Subject: Air-operated shut-off valve for 1/8 inch pure gas lines

Hello,

We build gas panels for laboratories and tool makers, carrying nitrogen, argon, helium and hydrogen. We need a two-port, air-operated valve that opens with pilot air and shuts by itself when the air fails. We expect to buy 2,000 a year and aim at 260 euros each, sensor included.

The line's relief valve opens at 13 MPa, so yours must work and stay shut up to there, with pressure on one port or both, and survive a proof test at 1.5 times that. Nothing may rub, and there may be no rubber or grease, where the gas flows. Leakage to the room may be 1e-9 standard cm3/s of helium at most. We pump lines down before purging, and the valve must open then too. Our tube is 3.175 mm outside with a 0.7 mm wall, joined by twin-ferrule fittings; the valve should not be the tightest place in the line.

Each valve is held by two M5 screws from behind the panel, on the diagonal of an 18 x 18 mm square. Valves stand side by side at 45 mm, tubes parallel. They may rise 115 mm from the panel, pilot fitting and cable aside, and weigh 0.5 kg without cable. Pilot air is 0.5 to 0.7 MPa, through M5 fittings with a 7 mm hexagon.

The controller needs a position signal: 24 V DC, PNP, on at least 1.2 m of cable. A broken signal wire must never read as "shut".

Duty is about 20 cycles a day for ten years, at 5 to 60 °C. Our technicians must be able to change the actuator without opening the gas line to the room.

Regards,
Purchasing, gas panels

# The design

**What 13 MPa does to a small diaphragm**

The gas side may hold no sliding seal, so a metal diaphragm is the moving wall. Its rim is clamped 14.5 mm across. If all the gas inside that circle bore on the closing mechanism, it would push with 165 mm² x 13 MPa = 2,150 N. It does not: the foil bulges between its rim and the button that holds its middle, and the rim carries the outer part. I take the bulge's crest at 9.3 mm, so the button sees 68 mm² x 13 MPa = 880 N with both ports full. That sizes the spring, and the spring sizes the actuator.

**A free stack of foils**

A diaphragm welded to a stem can be pulled open, but it needs a weld in the gas wall on every valve, which the price does not favour. I choose loose, domed foils that spring up when the button lets go. Gas helps them; in an evacuated line they must lift the button alone, with an estimated 55 N.

There are five foils of 0.06 mm, in nickel alloy C-22 at spring temper. Bent to the button's 30 mm radius, a spherical one, each sees E·t/2R(1 - 0.3) = 206,000 x 0.06/(60 x 0.7) = 294 MPa. One 0.3 mm foil would see 1,470 MPa before any gas pressure, against a yield of 1,300 MPa.

The rim lies on a raised bead only 0.3 mm wide in the body. The bonnet nut, at 30 N m, puts about 11 kN on its 14 mm², or 790 MPa, so the 316L bead coins itself to the foil. Gas at 13 MPa lifts the bonnet with only 2,150 N. The bonnet's flange stays 0.5 mm above the body's shelf, so the whole clamp load goes through the bead.

**Seat and flow path**

Gas enters along one stub, rises through a 2.4 mm hole inside the seat, crosses the seat into a ring channel, and leaves by a 2.3 mm drilling set off the axis. The gas bores are straight drillings that meet.

The seat is a PCTFE ring with a 34 mm² face. The spring at its upper limit, less drag, loads it with 1,190 N, or 35 MPa. That is more than free PCTFE bears when warm, so steel walls it in on both sides and only 0.2 mm stands proud. The outer wall is staked over it.

A lift of 0.4 mm opens π x 3.4 x 0.4 = 4.3 mm² at the seat's inner edge, against 4.15 mm² in the 2.3 mm bore and about 2.5 mm² in the customer's tube.

**Where the lift is stopped**

If the pistons set the lift, errors in four hubs, cylinder, nut and body all add up against 0.4 mm, and each valve needs a shim. At this price I want no lift to adjust. The button's head therefore meets the bonnet after 0.4 mm, and the pistons run on to 0.8 mm, clear of the button.

**Spring against gas, air against spring**

The spring has 5 mm wire, is 30.5 mm outside and has 2.5 active coils: about 150 N/mm. Compressed 8 mm it is specified by load test at 1,230 N within 5%. With 0.8 mm more it gives about 1,350 N. It is solid at 4.5 x 5 = 22.5 mm and works down to 24.3 mm.

At its upper limit the open spring needs 1,420 N, plus an estimated 130 N of seal drag. At 0.5 MPa that is 3,100 mm² of piston. One piston would be about 64 mm in bore and cannot stand at a 45 mm pitch; two of 45 mm cannot either. Three of about 37 mm would fit, in an actuator 42 mm across, but leave only 3 mm between neighbours. Four of 33 mm give 3,229 mm² in 38 mm outside, and the extra stage costs 8.3 mm of height, which we have.

The pistons stand hub on hub. Air enters at the top, runs down through the hubs and comes out under each piston. Loose cups part the stages, and each cup's wall is the bore for the piston above. The rooms over the pistons breathe through the cylinder wall and the cap. The thinnest loaded hub section, at an O-ring groove, has 12.8 mm²; the spring puts 101 MPa on it. At 0.7 MPa the lower three pistons push about 1,690 N through the hub above them, which makes 132 MPa.

**Reading the position**

A bought 4 mm inductive sensor with a potted 1.5 m cable stands inside the spring. Its target is the steel spring plate on the top piston. A 1 mm sensor surely switches within 0.81 mm and lets go beyond 1.4 mm. Fixed 1.5 mm from the shut valve's plate, it could miss an open valve: after 0.4 mm of travel the valve is fully open while the plate is still 1.1 mm away, so pistons that stop there on weak air could read as "shut". Each sensor is therefore set on its own valve to drop its output after 0.25 mm of travel, which costs a setting at assembly. One that switches at 1 mm then sees the plate move from 1.25 to 0.45 mm away.

By its standard a 1 mm type may have 0.2 mm of hysteresis and drift 0.1 mm either way, which would use up all 0.4 mm. I specify at most 0.1 mm and 0.05 mm from 5 to 60 °C. The output then drops between 0.2 and 0.3 mm of travel, and on closing it returns at least 0.1 mm before the valve is shut.

I take the normally closed PNP type: its output is high while the valve is shut, so a broken wire reads as "not shut".

**Materials and processes at 2,000 a year**

- **Body:** 316L cold-drawn bar, milled, with turned stubs and bowl, then polished and passivated.
- **Button and bonnet:** turned 17-4PH. The button is hardened to 40 HRC, ground and polished.
- **Bonnet nut:** turned 304, silvered so that it neither seizes nor drags the bonnet round.
- **Actuator:** turned 6061-T6, with cylinder and cap anodised. It holds roughly 50 cm³ of metal, 135 g; in steel that would be 400 g and break the mass limit. Bores get lead-in cones wider than their O-rings.
- **Foils:** stamped and domed from strip.
- **Seat:** turned from rod.
- **Spring:** coiled from spring steel wire, ends ground, peened and preset.
- **Spring plate:** laser cut.

Apart from a punch to stake the seat, only the foils need forming tools; the rest comes from bar, rod, wire or sheet. The two middle pistons are identical, and so are the three cups. Tube nuts, ferrules, O-rings, sensor and set screw are bought.

**Order of assembly**

1. Press the seat into the clean body and stake it.
2. Lay in the foils. Lower button and bonnet together, held by the button's shank, and tighten the nut.
3. Stack pistons and cups in the cylinder, add plate and spring, press them down and screw on the cap.
4. With pilot air applied, so that the stem does not push on the button, screw the actuator into the bonnet nut to 10 N m while a spanner holds the nut.
5. Only now slide in the sensor, so that its cable is not wound up. With the pilot air off, push it in with a forked micrometer that stands on the cap, holding it up against the fork by the cable so that it cannot drop ahead, until its output drops. Turn the micrometer back 0.25 mm, draw the sensor up against it by the cable, and lock it with a brass-tipped screw.
6. Test, then fit ferrules and tube nuts.

**Check against the brief**

The sensor's test, warm and cold, holds up release, because a false "shut" can hide flowing gas.

- **Shut at 13 MPa, both ports:** to be tested, since the 880 N rest on the assumed crest. By calculation, spring less 100 N of drag is 1.28 times the gas load, and 1.21 at the spring's low limit. If the seat settles 0.05 mm, I estimate a gas load of 950 N, which leaves 1.12. One full port alone pushes on less of the foil, but only then can gas leak across the seat, so each port must also be tested alone.
- **Proof at 19.5 MPa:** to be tested. I estimate 1,110 MPa in the foils.
- **Nothing rubbing, no rubber or grease in the gas:** met. The gas touches only body, seat, lowest foil and front ferrules; all sliding parts and O-rings are beyond the foils.
- **Helium leakage:** to be tested, through a bleed hole above the foils.
- **Opening in an evacuated line:** to be tested. I expect about 4 mm² of opening.
- **Not the tightest place:** met by area under pressure, 4.15 mm² as drawn against the tube's 2.5 mm², which 0.24 mm of lift already gives.
- **Tube, M5 screws and pilot fitting:** met. The stubs take the 3.175 mm tube in 3.25 mm bores, the M5 holes lie 9 mm off both centre lines, and a 7 mm hexagon, 8.1 mm over its corners, fits the 9 mm recess.
- **45 mm pitch:** met, 38 mm wide.
- **115 mm height:** met, 100 mm.
- **0.5 kg:** met, about 0.4 kg.
- **Opens at 0.5 MPa:** 0.48 MPa by calculation with the strongest spring. The margin is thin and rests on estimated drag, so it is to be tested.
- **Signal and cable:** cable met, 1.5 m. The signal is to be tested on every valve, because the setting leaves only about 0.1 mm at either end. The sensor watches the pistons, not the foils, so it cannot report a foil that fails to rise. Worse, pistons that stop on weak air within the first 0.2 to 0.3 mm of travel still read as "shut" while some gas flows. Both points stay open: the buyer must say whether the controller relies on this signal alone. If it does, the panel needs a second device, such as a pressure sensor downstream. The sensor's limits of hysteresis and drift are to be confirmed by its maker, and tested warm and cold.
- **Ten years, about 73,000 cycles:** to be tested. The stress swing between empty and full line is large, and foil life at full pressure is unproven. Hydrogen can embrittle such hard-rolled foil, at up to 930 MPa here, so the cycles must be run in hydrogen too.
- **5 to 60 °C:** to be tested, above all the warm seat.
- **Actuator change:** met. Bonnet and nut stay in place and keep the gas in. Nothing then holds the valve shut, so the line must be isolated first. Before gas returns, the sensor must be set anew as in step 5 on that valve, whose button and nut decide where the plate stands.
- **260 euros:** not costed. Bar stock, repeated pieces, bought fittings and the shimless lift serve it.

design.py (build123d, millimetres) builds the pieces and their assembly, and ends with product, the parts list, where each made piece names the folder of its shop programs. Its other words: bodies: what moves as one, the first standing still; joins: how the copies of a body hold; joints: a tree, each at 0 in the pose drawn; after: joints that move first; flexible: thin and springy; stops: copies that meet at the end of a range; followers: pushed along until they touch; springs: their two ends; cables: drawn only; order: each copy with the way it comes from, and how far; show: about six seconds of the product at work; stands: false if it is held, hung or bolted down; mounted: what a wall, door or bench holds; along: threaded on before the wire is fixed; bends: pressed aside as the other moves; in_place: wound, tied or threaded where it sits; yearly: how many are made in a year; spec: the ratings, loads, sizes and flows of such a product; harnesses: wires and cables with their ends, holds and runs, cut to length.

FILE: design.py
"""Air-actuated, normally closed high purity diaphragm valve for 1/8 inch tube, 13 MPa, with a position sensor."""
from math import cos, pi, radians, sin, sqrt, tan

from build123d import *


# Heights named _Z are measured up the valve's axis from its base. Gas flows toward +X; the front is -Y.
BREAK = 0.3  # broken edges
PITCH = 1  # of the three fine threads on the axis
M4_PITCH, M5_PITCH = 0.7, 0.8
RELIEF_W = 2  # thread reliefs
LIFT = 0.4  # of button and diaphragms, until the button's head meets the bonnet
STROKE = 0.8  # the pistons run on and leave the button, so no lift is set at assembly
GAS_BAR = 130
PILOT_BAR = (5, 7)  # least and most

# Body
BODY_W, BODY_H, BODY_TOP_D = 28, 28, 30
MOUNT_D, MOUNT_AT = 5, 9
MOUNT_DRILL, MOUNT_THREAD, MOUNT_DEPTH = 4.2, 6, 8  # depths
PORT_Z, PORT_D = 11, 2.3
INLET_D = 2.4  # rises inside the seat
BEAD_Z, BEAD_ID, BEAD_W, BEAD_FLANK = 16, 14.5, 0.3, 30  # the seal to the room: 11 kN on 14 mm2 coins it to the diaphragm
POCKET_D, POCKET_H, POCKET_LEAD = 16.5, 1.7, 0.5  # centres diaphragms and bonnet
CHANNEL_Z, CHANNEL_ID, CHANNEL_D = 14.8, 9, 13.8  # ring channel round the seat
LIP_BEND, LIP_IN = 0.6, 0.2  # the outer wall of the seat's groove is staked over
OUTLET_X = (CHANNEL_D + CHANNEL_ID) / 4
BLEED_D, BLEED_Z = 1.2, 19  # leak test port in the back face
ARROW_Z, ARROW_L, ARROW_W, ARROW_HEAD, ARROW_SPAN = 9, 9, 1.5, 2.2, 3.4  # way of the flow, on the front face
ARROW_LINE, ARROW_DEPTH = 0.2, 0.1  # engraved, not laser-marked

# Tube ends: twin-ferrule fitting for 1/8 inch (3.175) tube, thread 5/16-20 UN, tube 12.7 deep, with catalogue nuts and ferrules
TUBE_D, TUBE_DEPTH = 3.25, 12.7
STUB_THREAD, STUB_PITCH = 7.94, 1.27
STUB_END, STUB_THREAD_L = 23.8, 5
NECK_D, NECK_FILLET = 6.35, 0.4
CONE_D, CONE_ANGLE = 4.9, 20
TUBE_NUT_AF, TUBE_NUT_L, TUBE_NUT_HEX_L, TUBE_NUT_NOSE_D = 11.11, 11.9, 8.7, 10.6
TUBE_NUT_END = 30.4
TUBE_NUT_DRILL, TUBE_NUT_THREAD_L, TUBE_NUT_WALL, DRIVE_ANGLE = 6.7, 7, 1.8, 20
FERRULE_D, FERRULE_NOSE_D, FERRULE_MOUTH_D = 5.9, 3.65, 4.6
FRONT_L, FRONT_ANGLE, BACK_NECK_L = 4.6, 17, 1  # slimmer than the cone, so that its nose seals on a line

# Seat: dished to the button. Its 34 mm2 bear 35 MPa at most, so it is walled in up to its last 0.2
SEAT_Z, SEAT_ID, SEAT_D, SEAT_PROUD = 15, 3.4, 7.8, 0.2
SEAT_GRIP = 0.04  # interference

# Diaphragms: at 13 MPa each ply is a taut bulge between bead and button, with 930 MPa at most. Only the gas inside
# the bulge's crest, 9.3 across, lifts the button: 880 N. With no gas the stack springs back with 55 N
DIAPHRAGM_D, FOIL, PLIES = 16.4, 0.06, 5
DOME_H, DOME_FLAT_D, SHUT_H = 0.75, 5, 0.3  # the middle's height over the rim, free (held to 0.03) and shut
CRIMP_ANGLE = 20  # the bonnet bends the rims down over the bead's outer edge

# Button and bonnet
BUTTON_D, BUTTON_HEAD, BUTTON_R = 8.5, 3.3, 30  # the foil is never bent tighter than its spherical face
BUTTON_TOP_Z, GUIDE_D, SLIDE_PLAY = 27, 6, 0.05
BONNET_NOSE_H, BONNET_FLANGE_D, BONNET_FLANGE_H = 1.9, 20, 2.8
BONNET_SLEEVE_D, BONNET_H = 12, 8.7
BONNET_ROOM_D, BONNET_DISH = 8.8, 18  # the dish follows the dome's foot, and backs it at proof pressure

# Bonnet nut, tightened to 30 N m. Its silvered end slips on the bonnet, which the dry foils hold still
NUT_THREAD, SPIGOT_THREAD = 22, 16  # M22 x 1 into the body, M16 x 1 for the actuator
NUT_AF, NUT_D, NUT_HEX_Z, NUT_CHAMFER, NUT_TURN = 27, 29.5, 29, 0.6, 15

# Cylinder and cap
CYLINDER_D, CYLINDER_Z, SEAM_Z, TOP_Z, CORNER_R = 38, 35.5, 88, 100, 1.5
SPIGOT_L, FLOOR_T = 8, 3
WELL_D, WELL_H = 9, 2  # lets air out under the lowest piston
CAP_THREAD, CAP_THREAD_L = 36, 9  # M36 x 1
CAP_T, SKIRT_ID, BOSS_D, BOSS_H = 6.5, 31.6, 10, 5
AIR_D, AIR_DRILL, SPOT_D, SPOT_H = 5, 4.2, 9, 0.7  # pilot port M5 x 0.8; its recess takes a miniature fitting with a hexagon of 7 or 8
AIR_DEPTH = 6
PIN_D, PIN_AT, CAP_TURN = 4.8, 13.8, 34  # holes for a pin spanner
PIN_DEPTH = 4
SET_D, SET_Z, VENT_D, VENT_Z = 4, 96.3, 2, 91.8
SET_L, SET_DRILL, SET_OVERRUN = 10, 3.3, 5
SET_KEY, SET_SOCKET, SET_POINT = 2, 2.5, 0.4
TIP_D, TIP_OUT, TIP_IN = 1.9, 0.9, 1  # a brass tip spares the sensor's thin barrel

# Four piston stages: 3230 mm2 give 1610 N at 0.5 MPa, against 1350 N of spring and about 130 N of drag from the pressurised seals
STAGES, BORE, HUB_D, DUCT_D, CROSS_D = 4, 33, 7, 2, 1.5
TOP_DUCT_D, TOP_DUCT_L = 2.8, 16  # the long hub's duct is stepped
PISTON_T, PISTON_PLAY, HUB_PLAY = 3.5, 0.15, 0.1
UNDER, OVER = 0.5, 1.1  # room below and above a piston, valve shut
SLOT_L, SLOT_W, SLOT_H = 9, 2, 1  # lets air out of the hub below
CUP_D, CUP_FLOOR, CUP_PLAY = 34.7, 3.2, 0.2
BREATHER_D, BREATHER_UP, BREATHER_W, NOTCH_W, NOTCH_IN = 33.7, 1, 1, 3, 2.5  # groove and notches that vent the room under a cup
LEAD_IN, LEAD_ANGLE, HUB_LEAD, HUB_ANGLE = 0.9, 20, 0.7, 30  # each bore's mouth is wider than its O-ring
PISTON_RING, HUB_RING = (30, 1.5), (4.5, 1.5)  # O-rings, bore x cord, in PFPE grease
PISTON_GROOVE, HUB_GROOVE = (30.4, 1.9), (4.5, 1.9)  # root x width: 13 and 17 % squeeze
STEM_SEAL_Z, HUB_LAND = 33.5, 1.9  # middle of the stem's ring, and of a hub's ring below its end

# Spring of chrome-silicon wire, ends closed and ground, peened, preset and load-tested to 5 %: 154 N/mm x 8 mm = 1230 N.
# Less about 100 N of drag from the vented seals, that is 1.28 times the gas load
SPRING_D, SPRING_WIRE, SPRING_COILS, SPRING_PRELOAD = 30.5, 5, 2.5, 8
PLATE_T, COLLAR_D, PLATE_PLAY = 1, 10, 0.2  # the top piston's collar centres the plate

# Sensor, set on each valve to drop its output after 0.25 of travel: one that switches at 1 sees 1.25 shut and 0.45 open
SENSOR_D, SENSOR_AT = 4, 7.2
SENSOR_L, SENSOR_GAP, SENSOR_PLAY = 30, 1.25, 0.1
OUTPUT_MA, IDLE_MA = 100, 10  # the most that it switches, and its own draw

# Sensor cable. It comes potted into the sensor, so a pull on it goes through barrel and set screw into the cap
CABLE_D, CABLE_L = 2.7, 1500
CORE_MM2, CORE_AT = 0.08, 0.45  # a core's copper, good for 1.6 A, and its distance from the cable's axis
CORE_L, STRIP_LEAD = 37, 6  # free cores, and their straight lead out of the jacket; the last 8 are bared and tinned
EXIT_R, EXIT_ANGLE, EXIT_DIP = 11, 80, 25  # the bend out of the cap: over 3 diameters inside, and away from the pilot port
TAG_W, TAG_L, TAG_T, TAG_TURN = 12, 17, 0.2, 35
COIL_AT, COIL_RADII, LAPS, COIL_SPREAD = (-78, -69.5), (39.5, 33), 6, 1.5
TIE_D, TIES = 1.3, ((177, 270), (350, 0))  # place on the coil, and way of the ends


def sag(d):
    """Rise of the button's face at that diameter."""
    return BUTTON_R - sqrt(BUTTON_R ** 2 - d ** 2 / 4)


# Worked out
BORE_MOUTH, HUB_MOUTH = BORE + 2 * LEAD_IN * tan(radians(LEAD_ANGLE)), HUB_D + 2 * HUB_LEAD * tan(radians(HUB_ANGLE))
BEAD_D, FLANK_SLOPE, CRIMP_SLOPE = BEAD_ID + 2 * BEAD_W, tan(radians(BEAD_FLANK)), tan(radians(CRIMP_ANGLE))
SEAT_FACE_D = SEAT_D - 2 * LIP_IN
LIP_Z, WALL_Z = (BEAD_Z + SHUT_H + sag(d) - SEAT_PROUD for d in (SEAT_FACE_D, SEAT_ID))
SHELF_Z = BEAD_Z + POCKET_H
BONNET_Z = BEAD_Z + PLIES * FOIL
BUTTON_Z = BONNET_Z + SHUT_H
BONNET_NOSE_D = POCKET_D - 2 * SLIDE_PLAY
BONNET_ROOM_H = SHUT_H + BUTTON_HEAD + LIFT
NUT_Z = BONNET_Z + BONNET_NOSE_H + BONNET_FLANGE_H
STAGE = UNDER + PISTON_T + OVER + CUP_FLOOR
PISTON_Z = [CYLINDER_Z + FLOOR_T + UNDER + i * STAGE for i in range(STAGES)]
CUP_Z = [z + PISTON_T + OVER for z in PISTON_Z[:-1]]
SKIRT_Z = CUP_Z[-1] + STAGE + CUP_PLAY
SPRING_Z = PISTON_Z[-1] + PISTON_T + PLATE_T
SPRING_L = TOP_Z - CAP_T - SPRING_Z
TOP_HUB = TOP_Z - AIR_DEPTH - STROKE - PISTON_Z[-1]
HUB_SEAL_Z = [z - HUB_LAND for z in (*PISTON_Z[1:], PISTON_Z[-1] + TOP_HUB)]
PISTON_AREA = pi / 4 * (STAGES * BORE ** 2 - (STAGES + 1) * HUB_D ** 2)
CONE_SLOPE, DRIVE_SLOPE = tan(radians(CONE_ANGLE)), tan(radians(DRIVE_ANGLE))
CONE_L = (CONE_D - TUBE_D) / 2 / CONE_SLOPE
FRONT_X = STUB_END - (CONE_D - FERRULE_NOSE_D) / 2 / CONE_SLOPE
BACK_X = FRONT_X + FRONT_L - (FERRULE_MOUTH_D - FERRULE_NOSE_D) / 2
BACK_L = TUBE_NUT_END - TUBE_NUT_WALL - BACK_X
TUBE_NUT_X = TUBE_NUT_END - TUBE_NUT_L
TUBE_NUT_CORNERS = TUBE_NUT_AF / cos(pi / 6) + BREAK
TUBE_NUT_BEVEL = (TUBE_NUT_CORNERS - TUBE_NUT_NOSE_D) / 2 * tan(pi / 6)
TUBE_NUT_CORE_L = TUBE_NUT_L - TUBE_NUT_WALL - (TUBE_NUT_DRILL - TUBE_D) / 2 * DRIVE_SLOPE
OUTLET_END = OUTLET_X - PORT_D / 2 - BREAK
STEM_L = PISTON_Z[0] - BUTTON_TOP_Z
CUP_VENTS = [z - CYLINDER_Z + BREATHER_UP + BREATHER_W / 2 for z in CUP_Z]

UP = (Align.CENTER, Align.CENTER, Align.MIN)
DOWN = (Align.CENTER, Align.CENTER, Align.MAX)
CUT = Mode.SUBTRACT


def section(*corners):
    """Half section of a turned shape, from (diameter, height) corners."""
    return Face(Wire.make_polygon([(d / 2, 0, z) for d, z in corners]))


def rim(piece, d, z):
    """The circular edge of that diameter at that height."""
    return [e for e in piece.edges().filter_by(GeomType.CIRCLE) if abs(2 * e.radius - d) < 1e-3 and (e.arc_center - Vector(0, 0, z)).length < 1e-3]


def point(d, angle=140):
    """Height of a drill's point."""
    return d / 2 / tan(radians(angle / 2))


def drilled(d, depth, angle=140):
    """A drilled hole that enters at the origin and runs toward -Z."""
    return Solid.revolve(section((0, 0), (d, 0), (d, -depth), (0, -depth - point(d, angle))), 360, Axis.Z)


def minor(thread):
    """Bore for a fine inside thread."""
    return thread - 1.1 * PITCH


def relief(thread, inside=False):
    """Diameter of a fine thread's relief groove."""
    return thread + 0.3 * PITCH if inside else thread - 1.5 * PITCH


def port(side, x=0):
    """Plane across the inlet (-1) or outlet (1), x from the valve's axis, with Z pointing outward."""
    return Plane((side * x, 0, PORT_Z), x_dir=(0, 0, 1), z_dir=(side, 0, 0))


def make_stub():
    face, start, lead = BODY_W / 2, STUB_END - STUB_THREAD_L, (STUB_THREAD - NECK_D) / 2
    socket = TUBE_NUT_END - TUBE_DEPTH
    with BuildPart() as stub:
        revolve(section((0, face - 1), (2 * NECK_D, face - 1), (2 * NECK_D, face), (NECK_D, face), (NECK_D, start - lead), (STUB_THREAD, start),
                        (STUB_THREAD, STUB_END - lead), (NECK_D, STUB_END), (0, STUB_END)), Axis.Z)
        fillet(rim(stub, NECK_D, face), NECK_FILLET)
        revolve(section((0, STUB_END), (CONE_D, STUB_END), (TUBE_D, STUB_END - CONE_L), (TUBE_D, socket), (0, socket)), Axis.Z, mode=CUT)
    return stub.part


# From the pocket's wall over the bead to the ring channel
BEAD_OUTLINE = [(POCKET_D, BEAD_Z - (POCKET_D - BEAD_D) / 2 * FLANK_SLOPE), (BEAD_D, BEAD_Z), (BEAD_ID, BEAD_Z), (CHANNEL_D, BEAD_Z - (BEAD_ID - CHANNEL_D) / 2 * FLANK_SLOPE)]
ARROW_HALF = [(-ARROW_L / 2, ARROW_W / 2), (ARROW_L / 2 - ARROW_HEAD, ARROW_W / 2), (ARROW_L / 2 - ARROW_HEAD, ARROW_SPAN / 2)]
ARROW = [*ARROW_HALF, (ARROW_L / 2, 0), *((x, -y) for x, y in ARROW_HALF[::-1])]


def make_body(staked=True):
    lean = 2 * LIP_IN * staked
    stub = make_stub()
    with BuildPart() as body:
        Box(BODY_W, BODY_W, BODY_H, align=UP)
        chamfer(body.edges().filter_by(Axis.Z) + body.edges().group_by(Axis.Z)[0], BREAK)
        Cone(BODY_TOP_D / 2 + BODY_H, BODY_TOP_D / 2, BODY_H, align=UP, mode=Mode.INTERSECT)
        with Locations(port(-1), port(1)):
            add(stub)
        # seat groove, lip, ring channel, bead, pocket, thread relief and thread
        revolve(section((0, WALL_Z), (SEAT_ID, WALL_Z), (SEAT_ID, SEAT_Z), (SEAT_D, SEAT_Z), (SEAT_D, LIP_Z - LIP_BEND), (SEAT_D - lean, LIP_Z),
                        (CHANNEL_ID - lean, LIP_Z), (CHANNEL_ID, LIP_Z - LIP_BEND), (CHANNEL_ID, CHANNEL_Z), (CHANNEL_D, CHANNEL_Z), *BEAD_OUTLINE[::-1],
                        (POCKET_D, SHELF_Z - POCKET_LEAD), (POCKET_D + 2 * POCKET_LEAD, SHELF_Z), (relief(NUT_THREAD, True), SHELF_Z),
                        (relief(NUT_THREAD, True), SHELF_Z + RELIEF_W), (NUT_THREAD, SHELF_Z + RELIEF_W), (NUT_THREAD, BODY_H), (0, BODY_H)), Axis.Z, mode=CUT)
        with Locations((0, 0, WALL_Z)):
            add(drilled(INLET_D, WALL_Z - PORT_Z + PORT_D / 2), mode=CUT)
        with Locations((OUTLET_X, 0, CHANNEL_Z)):
            add(drilled(PORT_D, CHANNEL_Z - PORT_Z), mode=CUT)
        with Locations(port(-1, STUB_END)):
            add(drilled(PORT_D, STUB_END), mode=CUT)
        with Locations(port(1, STUB_END)):
            add(drilled(PORT_D, STUB_END - OUTLET_END), mode=CUT)
        with Locations(Plane((0, BODY_W / 2, BLEED_Z), z_dir=(0, 1, 0))):
            Cylinder(BLEED_D / 2, BODY_W / 4, align=DOWN, mode=CUT)
        with Locations(*[Plane((s * MOUNT_AT, s * MOUNT_AT, 0), z_dir=(0, 0, -1)) for s in (-1, 1)]):
            add(drilled(MOUNT_DRILL, MOUNT_DEPTH), mode=CUT)
            Cylinder(MOUNT_D / 2, MOUNT_THREAD, align=DOWN, mode=CUT)
        with BuildSketch(Plane((0, -BODY_W / 2, ARROW_Z), x_dir=(1, 0, 0), z_dir=(0, -1, 0))):
            arrow = Polygon(*ARROW[::-1], align=None, mode=Mode.PRIVATE)
            offset(arrow, ARROW_LINE / 2, mode=Mode.ADD)
            offset(arrow, -ARROW_LINE / 2, mode=CUT)
        extrude(amount=-ARROW_DEPTH, mode=CUT)
    return body.part


def make_tube_nut():
    corners, bevel = TUBE_NUT_CORNERS, TUBE_NUT_BEVEL
    with BuildPart() as nut:
        with BuildSketch():
            RegularPolygon(TUBE_NUT_AF / 2, 6, major_radius=False)
        extrude(amount=TUBE_NUT_L)
        revolve(section((0, 0), (TUBE_NUT_NOSE_D, 0), (corners, bevel), (corners, TUBE_NUT_HEX_L - bevel), (TUBE_NUT_NOSE_D, TUBE_NUT_HEX_L),
                        (TUBE_NUT_NOSE_D, TUBE_NUT_L), (0, TUBE_NUT_L)), Axis.Z, mode=Mode.INTERSECT)
        chamfer(rim(nut, TUBE_NUT_NOSE_D, TUBE_NUT_L), BREAK)
        revolve(section((0, 0), (STUB_THREAD, 0), (STUB_THREAD, TUBE_NUT_THREAD_L), (TUBE_NUT_DRILL, TUBE_NUT_THREAD_L),
                        (TUBE_NUT_DRILL, TUBE_NUT_CORE_L), (TUBE_D, TUBE_NUT_L - TUBE_NUT_WALL), (TUBE_D, TUBE_NUT_L), (0, TUBE_NUT_L)), Axis.Z, mode=CUT)
    return nut.part


def make_front_ferrule():
    cone = (FERRULE_D - FERRULE_NOSE_D) / 2 / tan(radians(FRONT_ANGLE))
    with BuildPart() as ferrule:
        revolve(section((TUBE_D, 0), (FERRULE_NOSE_D, 0), (FERRULE_D, cone), (FERRULE_D, FRONT_L), (TUBE_D, FRONT_L)), Axis.Z)
        chamfer(rim(ferrule, TUBE_D, FRONT_L), (FERRULE_MOUTH_D - TUBE_D) / 2)
    return ferrule.part


def make_back_ferrule():
    with BuildPart() as ferrule:
        revolve(section((TUBE_D, 0), (FERRULE_NOSE_D, 0), (FERRULE_MOUTH_D, (FERRULE_MOUTH_D - FERRULE_NOSE_D) / 2), (FERRULE_MOUTH_D, BACK_NECK_L),
                        (FERRULE_D, BACK_NECK_L), (FERRULE_D, BACK_L - (FERRULE_D - TUBE_D) / 2 * DRIVE_SLOPE), (TUBE_D, BACK_L)), Axis.Z)
    return ferrule.part


# The bore slips over the inner wall, and the press fit closes it
SEAT_FACE = [(SEAT_FACE_D, LIP_Z + SEAT_PROUD - SEAT_Z), (SEAT_ID + SEAT_GRIP, WALL_Z + SEAT_PROUD - SEAT_Z)]
SEAT_OUTLINE = [(SEAT_FACE_D + SEAT_GRIP, 0), (SEAT_D + SEAT_GRIP, LIP_IN), (SEAT_D + SEAT_GRIP, LIP_Z - LIP_BEND - SEAT_Z), (SEAT_FACE_D, LIP_Z - SEAT_Z)]


def make_seat():
    with BuildPart() as seat:
        revolve(section((SEAT_ID + SEAT_GRIP, 0), *SEAT_OUTLINE, *SEAT_FACE), Axis.Z)
    return seat.part


def make_ply(middle):
    """Foil of one thickness over that line, which runs from the axis to the rim."""
    with BuildPart() as ply:
        with BuildSketch(Plane.XZ):
            with BuildLine():
                add([middle, Pos(0, FOIL) * middle])
                for end in (middle @ 0, middle @ 1):
                    Line(end, end + Vector(0, FOIL))
            make_face()
        revolve(axis=Axis.Z)
    return ply.part


def make_dome(height=DOME_H, d=DIAPHRAGM_D):
    """A diaphragm before it is fitted: a flat-topped dome on a flat rim"""
    with BuildLine() as line:
        top = Line((0, height), (DOME_FLAT_D / 2, height))
        foot = TangentArc(top @ 1, (BEAD_ID / 2, 0), tangent=top % 1)
        Line(foot @ 1, (d / 2, 0))
    return make_ply(line.wire())


def make_diaphragm():
    """As it sits in the shut valve: the rim crimped for good, the dome sprung down onto the seat by the button"""
    with BuildLine() as line:
        dish = TangentArc((0, SHUT_H), (SEAT_FACE_D / 2, SHUT_H + sag(SEAT_FACE_D)), tangent=(1, 0))
        bulge = Spline(dish @ 1, (BEAD_ID / 2, 0), tangents=(dish % 1, (1, -tan(radians(BONNET_DISH)))))
        Polyline(bulge @ 1, (BEAD_D / 2, 0), (DIAPHRAGM_D / 2, (BEAD_D - DIAPHRAGM_D) / 2 * CRIMP_SLOPE))
    return make_ply(line.wire())


def make_button():
    shank, length = GUIDE_D - SLIDE_PLAY, BUTTON_TOP_Z - BUTTON_Z
    with BuildPart() as button:
        with BuildSketch(Plane.XZ):
            with BuildLine():
                face = TangentArc((0, 0), (BUTTON_D / 2, sag(BUTTON_D)), tangent=(1, 0))
                Polyline(face @ 1, (BUTTON_D / 2, BUTTON_HEAD), (shank / 2, BUTTON_HEAD), (shank / 2, length), (0, length), (0, 0))
            make_face()
        revolve(axis=Axis.Z)
        chamfer(rim(button, shank, length), BREAK)
    return button.part


# From the nose's edge: crimping skirt, clamp land, dish, room for the button's head and mouth of its guide
BONNET_OUTLINE = [(BONNET_NOSE_D, (BEAD_D - BONNET_NOSE_D) / 2 * CRIMP_SLOPE), (BEAD_D, 0), (BEAD_ID, 0),
                  (BONNET_ROOM_D, (BEAD_ID - BONNET_ROOM_D) / 2 * tan(radians(BONNET_DISH))), (BONNET_ROOM_D, BONNET_ROOM_H),
                  (GUIDE_D + 2 * BREAK, BONNET_ROOM_H), (GUIDE_D, BONNET_ROOM_H + BREAK)]


def make_bonnet():
    shoulder = BONNET_NOSE_H + BONNET_FLANGE_H
    with BuildPart() as bonnet:
        revolve(section(*BONNET_OUTLINE, (GUIDE_D, BONNET_H), (BONNET_SLEEVE_D, BONNET_H), (BONNET_SLEEVE_D, shoulder), (BONNET_FLANGE_D, shoulder),
                        (BONNET_FLANGE_D, BONNET_NOSE_H), (BONNET_NOSE_D, BONNET_NOSE_H)), Axis.Z)
        chamfer(rim(bonnet, BONNET_SLEEVE_D, BONNET_H) + rim(bonnet, BONNET_FLANGE_D, shoulder) + rim(bonnet, BONNET_FLANGE_D, BONNET_NOSE_H), BREAK)
        with Locations(Plane((0, 0, BONNET_NOSE_H + BONNET_FLANGE_H / 2), z_dir=(0, 1, 0))):
            Cylinder(BLEED_D / 2, BONNET_FLANGE_D, align=UP, mode=CUT)
    return bonnet.part


def make_bonnet_nut():
    head, top = NUT_HEX_Z - NUT_Z, CYLINDER_Z - NUT_Z
    with BuildPart() as nut:
        revolve(section((0, 0), (NUT_THREAD, 0), (NUT_THREAD, head - RELIEF_W), (relief(NUT_THREAD), head - RELIEF_W), (relief(NUT_THREAD), head),
                        (NUT_D, head), (NUT_D, top), (0, top)), Axis.Z)
        chamfer(rim(nut, NUT_D, head) + rim(nut, NUT_D, top) + rim(nut, NUT_THREAD, 0), NUT_CHAMFER)
        with BuildSketch():
            RegularPolygon(NUT_AF / 2, 6, major_radius=False)
        extrude(amount=top, mode=Mode.INTERSECT)
        Hole(SPIGOT_THREAD / 2)
    return nut.part


def make_cylinder():
    top, step, liner = SEAM_Z - CYLINDER_Z, CUP_Z[0] - CYLINDER_Z, minor(CAP_THREAD)
    thread, groove = top - CAP_THREAD_L, relief(CAP_THREAD, True)
    with BuildPart() as cylinder:
        revolve(section((0, -SPIGOT_L), (SPIGOT_THREAD, -SPIGOT_L), (SPIGOT_THREAD, -RELIEF_W), (relief(SPIGOT_THREAD), -RELIEF_W), (relief(SPIGOT_THREAD), 0),
                        (CYLINDER_D, 0), (CYLINDER_D, top), (0, top)), Axis.Z)
        fillet(rim(cylinder, CYLINDER_D, 0), CORNER_R)
        chamfer(rim(cylinder, SPIGOT_THREAD, -SPIGOT_L), NUT_CHAMFER)
        chamfer(rim(cylinder, CYLINDER_D, top), BREAK / 2)
        # stem guide, air well, first piston bore, seat for the cups, thread
        revolve(section((0, -SPIGOT_L), (HUB_D, -SPIGOT_L), (HUB_D, FLOOR_T - WELL_H - HUB_LEAD), (HUB_MOUTH, FLOOR_T - WELL_H), (WELL_D, FLOOR_T - WELL_H),
                        (WELL_D, FLOOR_T), (BORE, FLOOR_T), (BORE, step - LEAD_IN), (BORE_MOUTH, step), (liner, step), (liner, thread - RELIEF_W),
                        (groove, thread - RELIEF_W), (groove, thread), (CAP_THREAD, thread), (CAP_THREAD, top), (0, top)), Axis.Z, mode=CUT)
        # a vent for each cup, at the back
        with Locations(*[Plane((0, 0, z), z_dir=(0, 1, 0)) for z in CUP_VENTS]):
            Cylinder(CROSS_D / 2, CYLINDER_D, align=UP, mode=CUT)
    return cylinder.part


def ring_groove(groove, z):
    """Section of an O-ring groove round that height."""
    root, width = groove
    return section((root, z - width / 2), (BORE, z - width / 2), (BORE, z + width / 2), (root, z + width / 2))


def make_piston(hub=STAGE, stem=0):
    """A disc whose hollow hub carries the next piston; the lowest one also has the stem."""
    disc, shaft = BORE - PISTON_PLAY, HUB_D - HUB_PLAY
    with BuildPart() as piston:
        Cylinder(disc / 2, PISTON_T, align=UP)
        chamfer(piston.edges().filter_by(GeomType.CIRCLE), BREAK)
        revolve(ring_groove(PISTON_GROOVE, PISTON_T / 2), Axis.Z, mode=CUT)
        with Locations((0, 0, -stem)):
            Cylinder(shaft / 2, stem + hub, align=UP)
        chamfer(rim(piston, shaft, hub) + rim(piston, shaft, -stem), BREAK)
        revolve(ring_groove(HUB_GROOVE, hub - HUB_LAND), Axis.Z, mode=CUT)
        if stem:
            revolve(ring_groove(HUB_GROOVE, STEM_SEAL_Z - PISTON_Z[0]), Axis.Z, mode=CUT)
            with Locations((0, 0, hub)):
                add(drilled(DUCT_D, hub + WELL_H + UNDER), mode=CUT)
            with Locations((0, 0, -UNDER - WELL_H / 2)):
                Cylinder(CROSS_D / 2, HUB_D, rotation=(90, 0, 0), mode=CUT)
        else:
            Hole(DUCT_D / 2)
            with BuildSketch():
                SlotOverall(SLOT_L, SLOT_W)
            extrude(amount=SLOT_H, mode=CUT)
    return piston.part


def make_stem_piston():
    return make_piston(stem=STEM_L)


def make_middle_piston():
    return make_piston()


def make_top_piston():
    plain = make_piston(TOP_HUB)
    with BuildPart() as piston:
        with Locations((0, 0, PISTON_T)):
            Cylinder(COLLAR_D / 2, PLATE_T, align=UP)
        add(plain)
        add(drilled(TOP_DUCT_D, TOP_DUCT_L), rotation=(180, 0, 0), mode=CUT)
    return piston.part


def make_partition():
    """A cup: its floor parts two stages, and its wall is the bore of the piston above."""
    with BuildPart() as cup:
        Cylinder(CUP_D / 2, STAGE, align=UP)
        revolve(section((0, 0), (HUB_MOUTH, 0), (HUB_D, HUB_LEAD), (HUB_D, CUP_FLOOR), (BORE, CUP_FLOOR), (BORE, STAGE - LEAD_IN),
                        (BORE_MOUTH, STAGE), (0, STAGE)), Axis.Z, mode=CUT)
        revolve(section((BREATHER_D, BREATHER_UP), (CUP_D, BREATHER_UP), (CUP_D, BREATHER_UP + BREATHER_W), (BREATHER_D, BREATHER_UP + BREATHER_W)), Axis.Z, mode=CUT)
        with BuildSketch():
            with PolarLocations(CUP_D / 2, 2):
                SlotOverall(2 * NOTCH_IN, NOTCH_W)
        extrude(amount=BREATHER_UP + BREATHER_W / 2, mode=CUT)
    return cup.part


def make_spring_plate():
    with BuildPart() as plate:
        Cylinder(SPRING_D / 2, PLATE_T, align=UP)
        Hole((COLLAR_D + PLATE_PLAY) / 2)
    return plate.part


def make_spring():
    with BuildPart() as spring:
        Cylinder(SPRING_D / 2, SPRING_L, align=UP)
        Hole(SPRING_D / 2 - SPRING_WIRE)
    return spring.part


def side_hole(z):
    """Plane of a side hole in the cap: square to the line of the top holes, aimed at the sensor."""
    return Plane((-SENSOR_AT, -CYLINDER_D / 2, z - SEAM_Z), z_dir=(0, -1, 0))


def make_cap():
    top, end, neck, thread = TOP_Z - SEAM_Z, SKIRT_Z - SEAM_Z, relief(CAP_THREAD), BREAK - CAP_THREAD_L
    ceiling, lead = top - CAP_T, (CAP_THREAD - neck) / 2
    boss = ceiling - BOSS_H
    with BuildPart() as cap:
        revolve(section((SKIRT_ID, end), (neck, end), (neck, thread), (CAP_THREAD, thread + lead), (CAP_THREAD, -RELIEF_W), (neck, -RELIEF_W), (neck, 0),
                        (CYLINDER_D, 0), (CYLINDER_D, top), (AIR_D, top), (AIR_D, top - AIR_DEPTH), (HUB_D, top - AIR_DEPTH), (HUB_D, boss + HUB_LEAD),
                        (HUB_MOUTH, boss), (BOSS_D, boss), (BOSS_D, ceiling), (SKIRT_ID, ceiling)), Axis.Z)
        fillet(rim(cap, CYLINDER_D, top), CORNER_R)
        chamfer(rim(cap, CYLINDER_D, 0), BREAK / 2)
        with Locations((0, 0, top)):
            Cylinder(SPOT_D / 2, SPOT_H, align=DOWN, mode=CUT)
            with PolarLocations(PIN_AT, 2):
                add(drilled(PIN_D, PIN_DEPTH), mode=CUT)
            with Locations((-SENSOR_AT, 0)):
                CounterSinkHole((SENSOR_D + SENSOR_PLAY) / 2, (SENSOR_D + SENSOR_PLAY) / 2 + BREAK, CAP_T, 90)
        with Locations(side_hole(SET_Z)):
            add(drilled(SET_DRILL, CYLINDER_D / 2 + SET_OVERRUN), mode=CUT)
            Cylinder(SET_D / 2, CYLINDER_D / 2, align=DOWN, mode=CUT)
        with Locations(side_hole(VENT_Z)):
            Cylinder(VENT_D / 2, CYLINDER_D / 2, align=DOWN, mode=CUT)
    return cap.part


def make_o_ring(bore, cord):
    with BuildPart() as ring:
        Torus((bore + cord) / 2, cord / 2)
    return ring.part


def make_sensor():
    with BuildPart() as sensor:
        Cylinder(SENSOR_D / 2, SENSOR_L, align=UP)
        chamfer(sensor.edges().filter_by(GeomType.CIRCLE), BREAK)
    return sensor.part


def make_set_screw():
    with BuildPart() as screw:
        with Locations((0, 0, TIP_OUT)):
            Cylinder(SET_D / 2, SET_L - TIP_OUT, align=UP)
            chamfer(screw.edges().filter_by(GeomType.CIRCLE), SET_POINT)
            Cylinder(TIP_D / 2, TIP_IN, align=UP, mode=CUT)
        with BuildSketch(Plane.XY.offset(SET_L)):
            RegularPolygon(SET_KEY / 2, 6, major_radius=False)
        extrude(amount=-SET_SOCKET, mode=CUT)
    return screw.part


def make_screw_tip():
    with BuildPart() as tip:
        Cylinder(TIP_D / 2, TIP_OUT + TIP_IN, align=UP)
        chamfer(rim(tip, TIP_D, 0), BREAK / 2)
    return tip.part


def make_tag():
    """A flag label folded round the cable."""
    with BuildPart() as tag:
        with BuildSketch():
            Circle(CABLE_D / 2 + TAG_T)
            Rectangle(TAG_L, 2 * TAG_T, align=(Align.MIN, Align.CENTER))
            Circle(CABLE_D / 2, mode=CUT)
        extrude(amount=TAG_W / 2, both=True)
    return tag.part


def make_twist_tie():
    """Two turns round the bundle, with both ends standing off."""
    radius, pitch = BUNDLE_R + (CABLE_D + TIE_D) / 2, TIE_D + 0.1
    with BuildPart() as tie:
        with BuildLine() as path:
            turns = Helix(pitch, 2.25 * pitch, radius, center=(0, 0, -pitch))
            Line(turns @ 0, turns @ 0 - (turns % 0) * radius)
            Line(turns @ 1, turns @ 1 + (turns % 1) * radius)
        with BuildSketch(Plane(path.wire() @ 0, z_dir=path.wire() % 0)):
            Circle(TIE_D / 2)
        sweep(path=path.wire())
    return tie.part


POSE = Plane((0, 0, CYLINDER_D / 2), x_dir=(0, 1, 0), z_dir=(-1, 0, 0)).location
TOP, BASE, INLET, OUTLET = [-1, 0, 0], [1, 0, 0], [0, -1, 0], [0, 1, 0]


def level(z, turn=0):
    return POSE * Pos(0, 0, z) * Rot(0, 0, turn)


def ends(x):
    return [POSE * port(side, x).location for side in (-1, 1)]


def spot(z, x=0):
    return list((POSE * Pos(x, 0, z)).position)


SENSOR_PLACE = level(SPRING_Z + SENSOR_GAP, CAP_TURN) * Pos(-SENSOR_AT, 0, 0)
SET_PLACE = level(SET_Z, CAP_TURN) * Pos(-SENSOR_AT, -SENSOR_D / 2, 0) * Rot(90, 0, 0)
CABLE_Z, BUNDLE_R = CABLE_D / 2, CABLE_D / 2 / sin(pi / LAPS)
BUNDLE_Z = BUNDLE_R + CABLE_Z + TIE_D
COIL_FROM, COIL_TO = TIES[0][0], TIES[1][0] + 360 * (LAPS - 1)
TIE_PLACES = [Pos(COIL_AT[0] + COIL_RADII[0] * cos(radians(at)), COIL_AT[1] + COIL_RADII[1] * sin(radians(at)), BUNDLE_Z) * Rot(0, 0, at) * Rot(90, 0, turn) for at, turn in TIES]
CABLE_START, EXIT_LEG = (SENSOR_PLACE * Pos(0, 0, SENSOR_L)).position, EXIT_R * tan(radians(EXIT_ANGLE / 2))
EXIT_CORNER = Plane(CABLE_START, x_dir=INLET, z_dir=TOP).location * Pos(0, 0, EXIT_LEG) * Rot(0, 0, -EXIT_DIP) * Rot(0, EXIT_ANGLE, 0)
TAG_PLACE = EXIT_CORNER * Pos(0, 0, EXIT_LEG + TAG_W / 2) * Rot(0, 0, TAG_TURN)


def coil(angle):
    """A point of the coiled cable. Each lap touches the last under the ties, and they spread between them."""
    turned = radians(angle - COIL_FROM)
    spread = COIL_SPREAD * sin(turned) ** 2
    inward, z = (BUNDLE_R + spread) * sin(turned / LAPS), BUNDLE_Z + spread - BUNDLE_R * cos(turned / LAPS)
    return COIL_AT[0] + (COIL_RADII[0] - inward) * cos(radians(angle)), COIL_AT[1] + (COIL_RADII[1] - inward) * sin(radians(angle)), z

# The cable runs through its tag, under the coil and round it, and out along the actuator to its free end
LEAD = [EXIT_CORNER.position, (TAG_PLACE * Pos(0, 0, TAG_W / 2 + CABLE_D)).position, (-109, -41, CABLE_Z), (-112, -54, CABLE_Z)]
TAIL = Spline(coil(COIL_TO), *[(x, y, CABLE_Z) for x, y in ((-38, -51), (-54, -31), (-82, -17), (-110, -15.5), (-133, -25), (-161, -50))])
CABLE_WAY = [*LEAD, *[coil(angle) for angle in range(COIL_FROM - 10, COIL_TO - 5, 10)], *[TAIL @ (i / 24) for i in range(24)]]
JACKET_END = Plane(TAIL @ 1, x_dir=(0, 0, 1), z_dir=TAIL % 1)

if __name__ == "__main__":
    diaphragm, partition, piston, tie = make_diaphragm(), make_partition(), make_middle_piston(), make_twist_tie()
    front, back, tube_nut = make_front_ferrule(), make_back_ferrule(), make_tube_nut()
    piston_ring, hub_ring = make_o_ring(*PISTON_RING), make_o_ring(*HUB_RING)
    assembly = Compound(children=[
        POSE * make_body(),  # Body-1
        *[place * front for place in ends(FRONT_X)],  # Front ferrule
        *[place * back for place in ends(BACK_X)],  # Back ferrule
        *[place * tube_nut for place in ends(TUBE_NUT_X)],  # Tube nut
        level(SEAT_Z) * make_seat(),  # Seat-1
        *[level(BEAD_Z + i * FOIL) * diaphragm for i in range(PLIES)],  # Diaphragm
        level(BUTTON_Z) * make_button(),  # Button-1
        level(BONNET_Z) * make_bonnet(),  # Bonnet-1
        level(NUT_Z, NUT_TURN) * make_bonnet_nut(),  # Bonnet nut-1
        level(CYLINDER_Z) * make_cylinder(),  # Cylinder-1
        level(PISTON_Z[0]) * make_stem_piston(),  # Stem piston-1
        *[level(z) * piston for z in PISTON_Z[1:-1]],  # Middle piston
        level(PISTON_Z[-1]) * make_top_piston(),  # Top piston-1
        *[level(z) * partition for z in CUP_Z],  # Partition
        *[level(z + PISTON_T / 2) * piston_ring for z in PISTON_Z],  # Piston O-ring
        *[level(z) * hub_ring for z in (STEM_SEAL_Z, *HUB_SEAL_Z)],  # Stem O-ring
        level(SPRING_Z - PLATE_T) * make_spring_plate(),  # Spring plate-1
        level(SPRING_Z) * make_spring(),  # Spring-1
        level(SEAM_Z, CAP_TURN) * make_cap(),  # Cap-1
        SENSOR_PLACE * make_sensor(),  # Sensor-1
        SET_PLACE * make_set_screw(),  # Set screw-1
        SET_PLACE * make_screw_tip(),  # Screw tip-1
        TAG_PLACE * make_tag(),  # Cable tag-1
        *[place * tie for place in TIE_PLACES],  # Twist tie
    ])


def made(name, material, finish="stainless steel", **more):
    return {name: {"folder": name.lower().replace(" ", "_"), "material": material, "finish": finish, **more}}


def thread(male, d, start, end, pitch=PITCH):
    return {"male": male, "d": d, "pitch": pitch, "from": [0, 0, start], "to": [0, 0, end]}


def put(*copies, way=TOP, travel=70, **more):
    return {"put": list(copies), "from": way, "travel": travel, **more}


def stage(i):
    """A piston gets its O-rings and goes into its bore."""
    stem_ring = [] if i else [put("Stem O-ring-1", way=BASE, travel=40)]
    rings = [put(f"Piston O-ring-{i + 1}", travel=40), put(f"Stem O-ring-{i + 2}", travel=40), *stem_ring]
    cup = [put(f"Partition-{i}")] if i else []
    return [*cup, {"group": f"stage {i + 1}", "steps": [{"put": [PISTONS[i]]}, *rings]}, put(f"@stage {i + 1}")]


def fitting(name, kind, grams, **more):
    return {name: {"bought": f"{kind} for 1/8 inch twin-ferrule tube fitting", "material": "stainless steel 316", "finish": "stainless steel", "grams": grams, **more}}


STUB_THREADS = [{"male": True, "d": STUB_THREAD, "pitch": STUB_PITCH, "from": [s * STUB_END, 0, PORT_Z], "to": [s * (STUB_END - STUB_THREAD_L), 0, PORT_Z]} for s in (-1, 1)]
MOUNT_THREADS = [{"male": False, "d": MOUNT_D, "pitch": M5_PITCH, "from": [xy, xy, 0], "to": [xy, xy, MOUNT_THREAD]} for xy in (-MOUNT_AT, MOUNT_AT)]
ALUMINIUM, BLACK = "aluminium 6061-T6", "black anodised"
SET_SCREW = f"set screw with brass tip M{SET_D} x {SET_L}, socket {SET_KEY}"
DIAPHRAGMS = [f"Diaphragm-{i + 1}" for i in range(PLIES)]
PISTONS = ["Stem piston-1", *[f"Middle piston-{i + 1}" for i in range(STAGES - 2)], "Top piston-1"]
FOIL_TEMPER = "strip cold-rolled to spring temper, yield 1300 MPa at least"

# Net, pin by IEC 60947-5-2, colour, amps and place of the tip. Orange and white stand for the standard's brown and blue.
# The user's controller feeds the sensor and takes the tips in its terminals; SHUT is high while the valve is shut
CORES = [("+24V", "1", "orange", (IDLE_MA + OUTPUT_MA) / 1000, (-199, -58)), ("0V", "3", "white", IDLE_MA / 1000, (-200, -55)),
         ("SHUT", "2", "black", OUTPUT_MA / 1000, (-199, -49))]

product = {
    "name": "Pneumatic high purity diaphragm valve, 1/8 inch, normally closed, with position sensor",
    "yearly": 2000,
    "pieces": {
        # the body is cut from cold-drawn bar, whose strength its slim stubs need; the grade's name leaves that out
        **made("Body", "stainless steel 316L", set=True, threads=[thread(False, NUT_THREAD, BODY_H, SHELF_Z + RELIEF_W), *STUB_THREADS, *MOUNT_THREADS]),
        **fitting("Front ferrule", "front ferrule", 0.5),
        **fitting("Back ferrule", "surface-hardened back ferrule", 0.3),
        **fitting("Tube nut", "nut 5/16-20 with silvered thread", 5.5, threads=[thread(False, STUB_THREAD, 0, TUBE_NUT_THREAD_L, STUB_PITCH)]),
        **made("Seat", "PCTFE", "white plastic"),
        **made("Diaphragm", "nickel alloy C-22", temper=FOIL_TEMPER, flexible=True, set=True),
        **made("Button", "stainless steel 17-4PH"),  # its hardening is ageing at 480 C, with no quench
        **made("Bonnet", "stainless steel 17-4PH"),  # from bar that is bought aged (H1150)
        **made("Bonnet nut", "stainless steel 304", threads=[thread(True, NUT_THREAD, 0, NUT_HEX_Z - NUT_Z - RELIEF_W), thread(False, SPIGOT_THREAD, CYLINDER_Z - NUT_Z, 0)]),
        **made("Cylinder", ALUMINIUM, BLACK, threads=[thread(True, SPIGOT_THREAD, -SPIGOT_L, -RELIEF_W), thread(False, CAP_THREAD, SEAM_Z - CYLINDER_Z, SEAM_Z - CYLINDER_Z - CAP_THREAD_L)]),
        **made("Stem piston", ALUMINIUM, "aluminium"),
        **made("Middle piston", ALUMINIUM, "aluminium"),
        **made("Top piston", ALUMINIUM, "aluminium"),
        **made("Partition", ALUMINIUM, "aluminium"),
        **made("Spring plate", "spring steel", "blackened steel"),
        **made("Spring", "spring steel", "blackened steel"),
        **made("Cap", ALUMINIUM, BLACK, threads=[thread(True, CAP_THREAD, BREAK - CAP_THREAD_L, -RELIEF_W), thread(False, AIR_D, TOP_Z - SEAM_Z - SPOT_H, TOP_Z - SEAM_Z - AIR_DEPTH, M5_PITCH)]),
        "Piston O-ring": {"bought": "ORING {}x{}".format(*PISTON_RING), "material": "rubber FKM"},
        "Stem O-ring": {"bought": "ORING {}x{}".format(*HUB_RING), "material": "rubber FKM"},
        "Set screw": {"bought": SET_SCREW, "finish": "blackened steel", "material": "steel, 45H", "grams": 0.6, "threads": [thread(True, SET_D, TIP_OUT, SET_L, M4_PITCH)]},
        "Screw tip": {"bought": SET_SCREW, "finish": "brass", "material": "brass", "grams": 0.05},
        "Sensor": {"bought": f"inductive sensor 4 x 30, flush, 1 mm, PNP NC, 6 to 36 V DC, output {OUTPUT_MA} mA, with {CABLE_L / 1000} m three-core cable, hysteresis 0.1 mm and drift 0.05 mm at most from 5 to 60 C",
                   "finish": "stainless steel", "material": "stainless steel 304", "grams": 3},  # its cable is weighed with the harness
        "Cable tag": {"bought": "self-adhesive flag label", "finish": "white plastic", "material": "PET", "grams": 0.1},
        "Twist tie": {"bought": "plastic-coated twist tie", "finish": "black plastic", "material": "PVC", "grams": 0.3, "flexible": True},  # its core is steel wire
    },
    # only the middle of the diaphragms follows the button; the bonnet holds back their rims
    "bodies": {"frame": ["Body-1"], "button": [*DIAPHRAGMS, "Button-1"],
               "stem": [*PISTONS, "Spring plate-1", *[f"Piston O-ring-{i + 1}" for i in range(STAGES)], *[f"Stem O-ring-{i + 1}" for i in range(STAGES + 1)]]},
    "joins": [["Body-1", "Seat-1", "stake"]],  # spigot, cap and set screw also get a removable thread locker
    "joints": [{"name": "stroke", "type": "slide", "on": "frame", "moves": "stem", "at": spot(PISTON_Z[0]), "axis": TOP, "range": [0, STROKE]},
               {"name": "lift", "type": "slide", "on": "frame", "moves": "button", "at": spot(BUTTON_Z), "axis": TOP, "range": [0, LIFT]}],
    "followers": [{"joint": "lift", "between": ["Button-1", "Stem piston-1"], "toward": 1}],
    "stops": [{"joint": "lift", "at": 0, "between": ["Diaphragm-1", "Seat-1"]}, {"joint": "lift", "at": LIFT, "between": ["Button-1", "Bonnet-1"]},
              {"joint": "stroke", "at": 0, "between": ["Stem piston-1", "Button-1"]}, {"joint": "stroke", "at": STROKE, "between": ["Top piston-1", "Cap-1"]}],
    "bends": [[ply, "Bonnet-1"] for ply in DIAPHRAGMS],
    "springs": [{"copy": "Spring-1", "from": ["stem", spot(SPRING_Z)], "to": ["frame", spot(SPRING_Z + SPRING_L)]}],
    "harnesses": [{
        "name": "Sensor cable", "after": "Sensor-1",  # the sensor goes in face first when the actuator is tight, so its cable is neither threaded nor twisted
        "ends": {"sensor": {"on": "Sensor-1", "by": "lead", "at": CABLE_START, "out": TOP},
                 "jacket": {"by": "strip", "at": JACKET_END.origin, "along": JACKET_END.z_dir,
                            "pins": {pin: (JACKET_END.offset(STRIP_LEAD) * place).position for pin, place in zip("312", PolarLocations(CORE_AT, 3))}},
                 **{colour: {"by": "open", "at": [*tip, CABLE_Z], "out": [1, -0.2, 0]} for _, _, colour, _, tip in CORES}},
        "runs": [{"via": ["sensor", CABLE_L, *CABLE_WAY, "jacket"], "dressed": True},  # coiled by hand; the twist ties bind its laps to each other only
                 *[["jacket", CORE_L, colour] for _, _, colour, _, _ in CORES]],
        "cables": [{"kind": f"3x{CORE_MM2} grey PVC sensor cable", "d": CABLE_D, "from": "sensor", "to": "jacket",
                    "cores": [[net, pin, pin, colour, amps] for net, pin, colour, amps, _ in CORES]}],
        "wires": [[net, f"jacket.{pin}", f"{colour}.{pin}", f"{CORE_MM2} mm2 {colour}", amps] for net, pin, colour, amps, _ in CORES]}],
    "order": [
        {"put": ["Body-1"]}, put("Seat-1", travel=20), *[put(ply, travel=20) for ply in DIAPHRAGMS],
        {"group": "bonnet", "steps": [{"put": ["Button-1"]}, put("Bonnet-1", travel=20)]}, put("@bonnet", travel=20),  # lowered by the button's shank
        put("Bonnet nut-1", travel=20),
        {"group": "actuator", "steps": [
            {"put": ["Cylinder-1"]}, *[step for i in range(STAGES) for step in stage(i)],
            put("Spring plate-1", travel=35), put("Spring-1", travel=35), put("Cap-1", travel=35)]},  # a press holds the spring down while the cap's thread starts
        put("@actuator", travel=20),  # screwed home under pilot air to 10 N m, while a spanner holds the bonnet nut
        put("Sensor-1", travel=40), put("Set screw-1", "Screw tip-1", way=list(Plane(SET_PLACE).z_dir), travel=25),  # air off: pushed in until its output drops, drawn back 0.25 and locked
        *[put(f"{piece}-{i}", way=way, travel=15) for i, way in ((1, INLET), (2, OUTLET)) for piece in ("Front ferrule", "Back ferrule", "Tube nut")],
        {"put": ["Cable tag-1"], "in_place": "wound"}, {"put": ["Twist tie-1", "Twist tie-2"], "in_place": "tied"},  # the tag is folded and stuck
    ],
    "show": [{"move": {"stroke": STROKE}, "seconds": 1.5}, {"move": {"stroke": 0}, "seconds": 1.5}] * 2,
    "stands": False,
    "mounted": ["Body-1"],
    "spec": {
        "mates": [["Body-1", "tube fitting 1/8", spot(PORT_Z, -STUB_END), INLET], ["Body-1", "tube fitting 1/8", spot(PORT_Z, STUB_END), OUTLET],
                  ["Body-1", "M5"], ["Cap-1", "M5"]],
        "wetted": ["Body-1", "Seat-1", "Diaphragm-1", "Front ferrule-1", "Front ferrule-2"], "meets": ["N2", "Ar", "He", "H2"],
        "bar": GAS_BAR, "range_c": [-10, 80], "volts": 24, "watts": 0.3, "grams": 400,
        "size": [None, None, CYLINDER_D],
        "work": [{"drive": "stroke", "by": "fluid", "out": "lift", "travel": LIFT, "rated": round(PISTON_AREA * min(PILOT_BAR) / 10)}],
        "loads": [{"in": "Body-1", "bar": GAS_BAR}, {"in": "Cylinder-1", "bar": max(PILOT_BAR)}],
        "flows": [{"of": "nitrogen", "bar": GAS_BAR, "in": spot(PORT_Z, -BODY_W / 2), "out": spot(PORT_Z, BODY_W / 2), "open": {"stroke": STROKE, "lift": LIFT}, "shut": {"stroke": 0, "lift": 0}, "bore": PORT_D},
                  {"of": "air", "bar": max(PILOT_BAR), "in": spot(TOP_Z - AIR_DEPTH / 2), "out": spot(PISTON_Z[0] - UNDER - WELL_H / 2, (HUB_D + WELL_D) / 4), "open": {"stroke": 0}, "bore": CROSS_D}],
    },
}
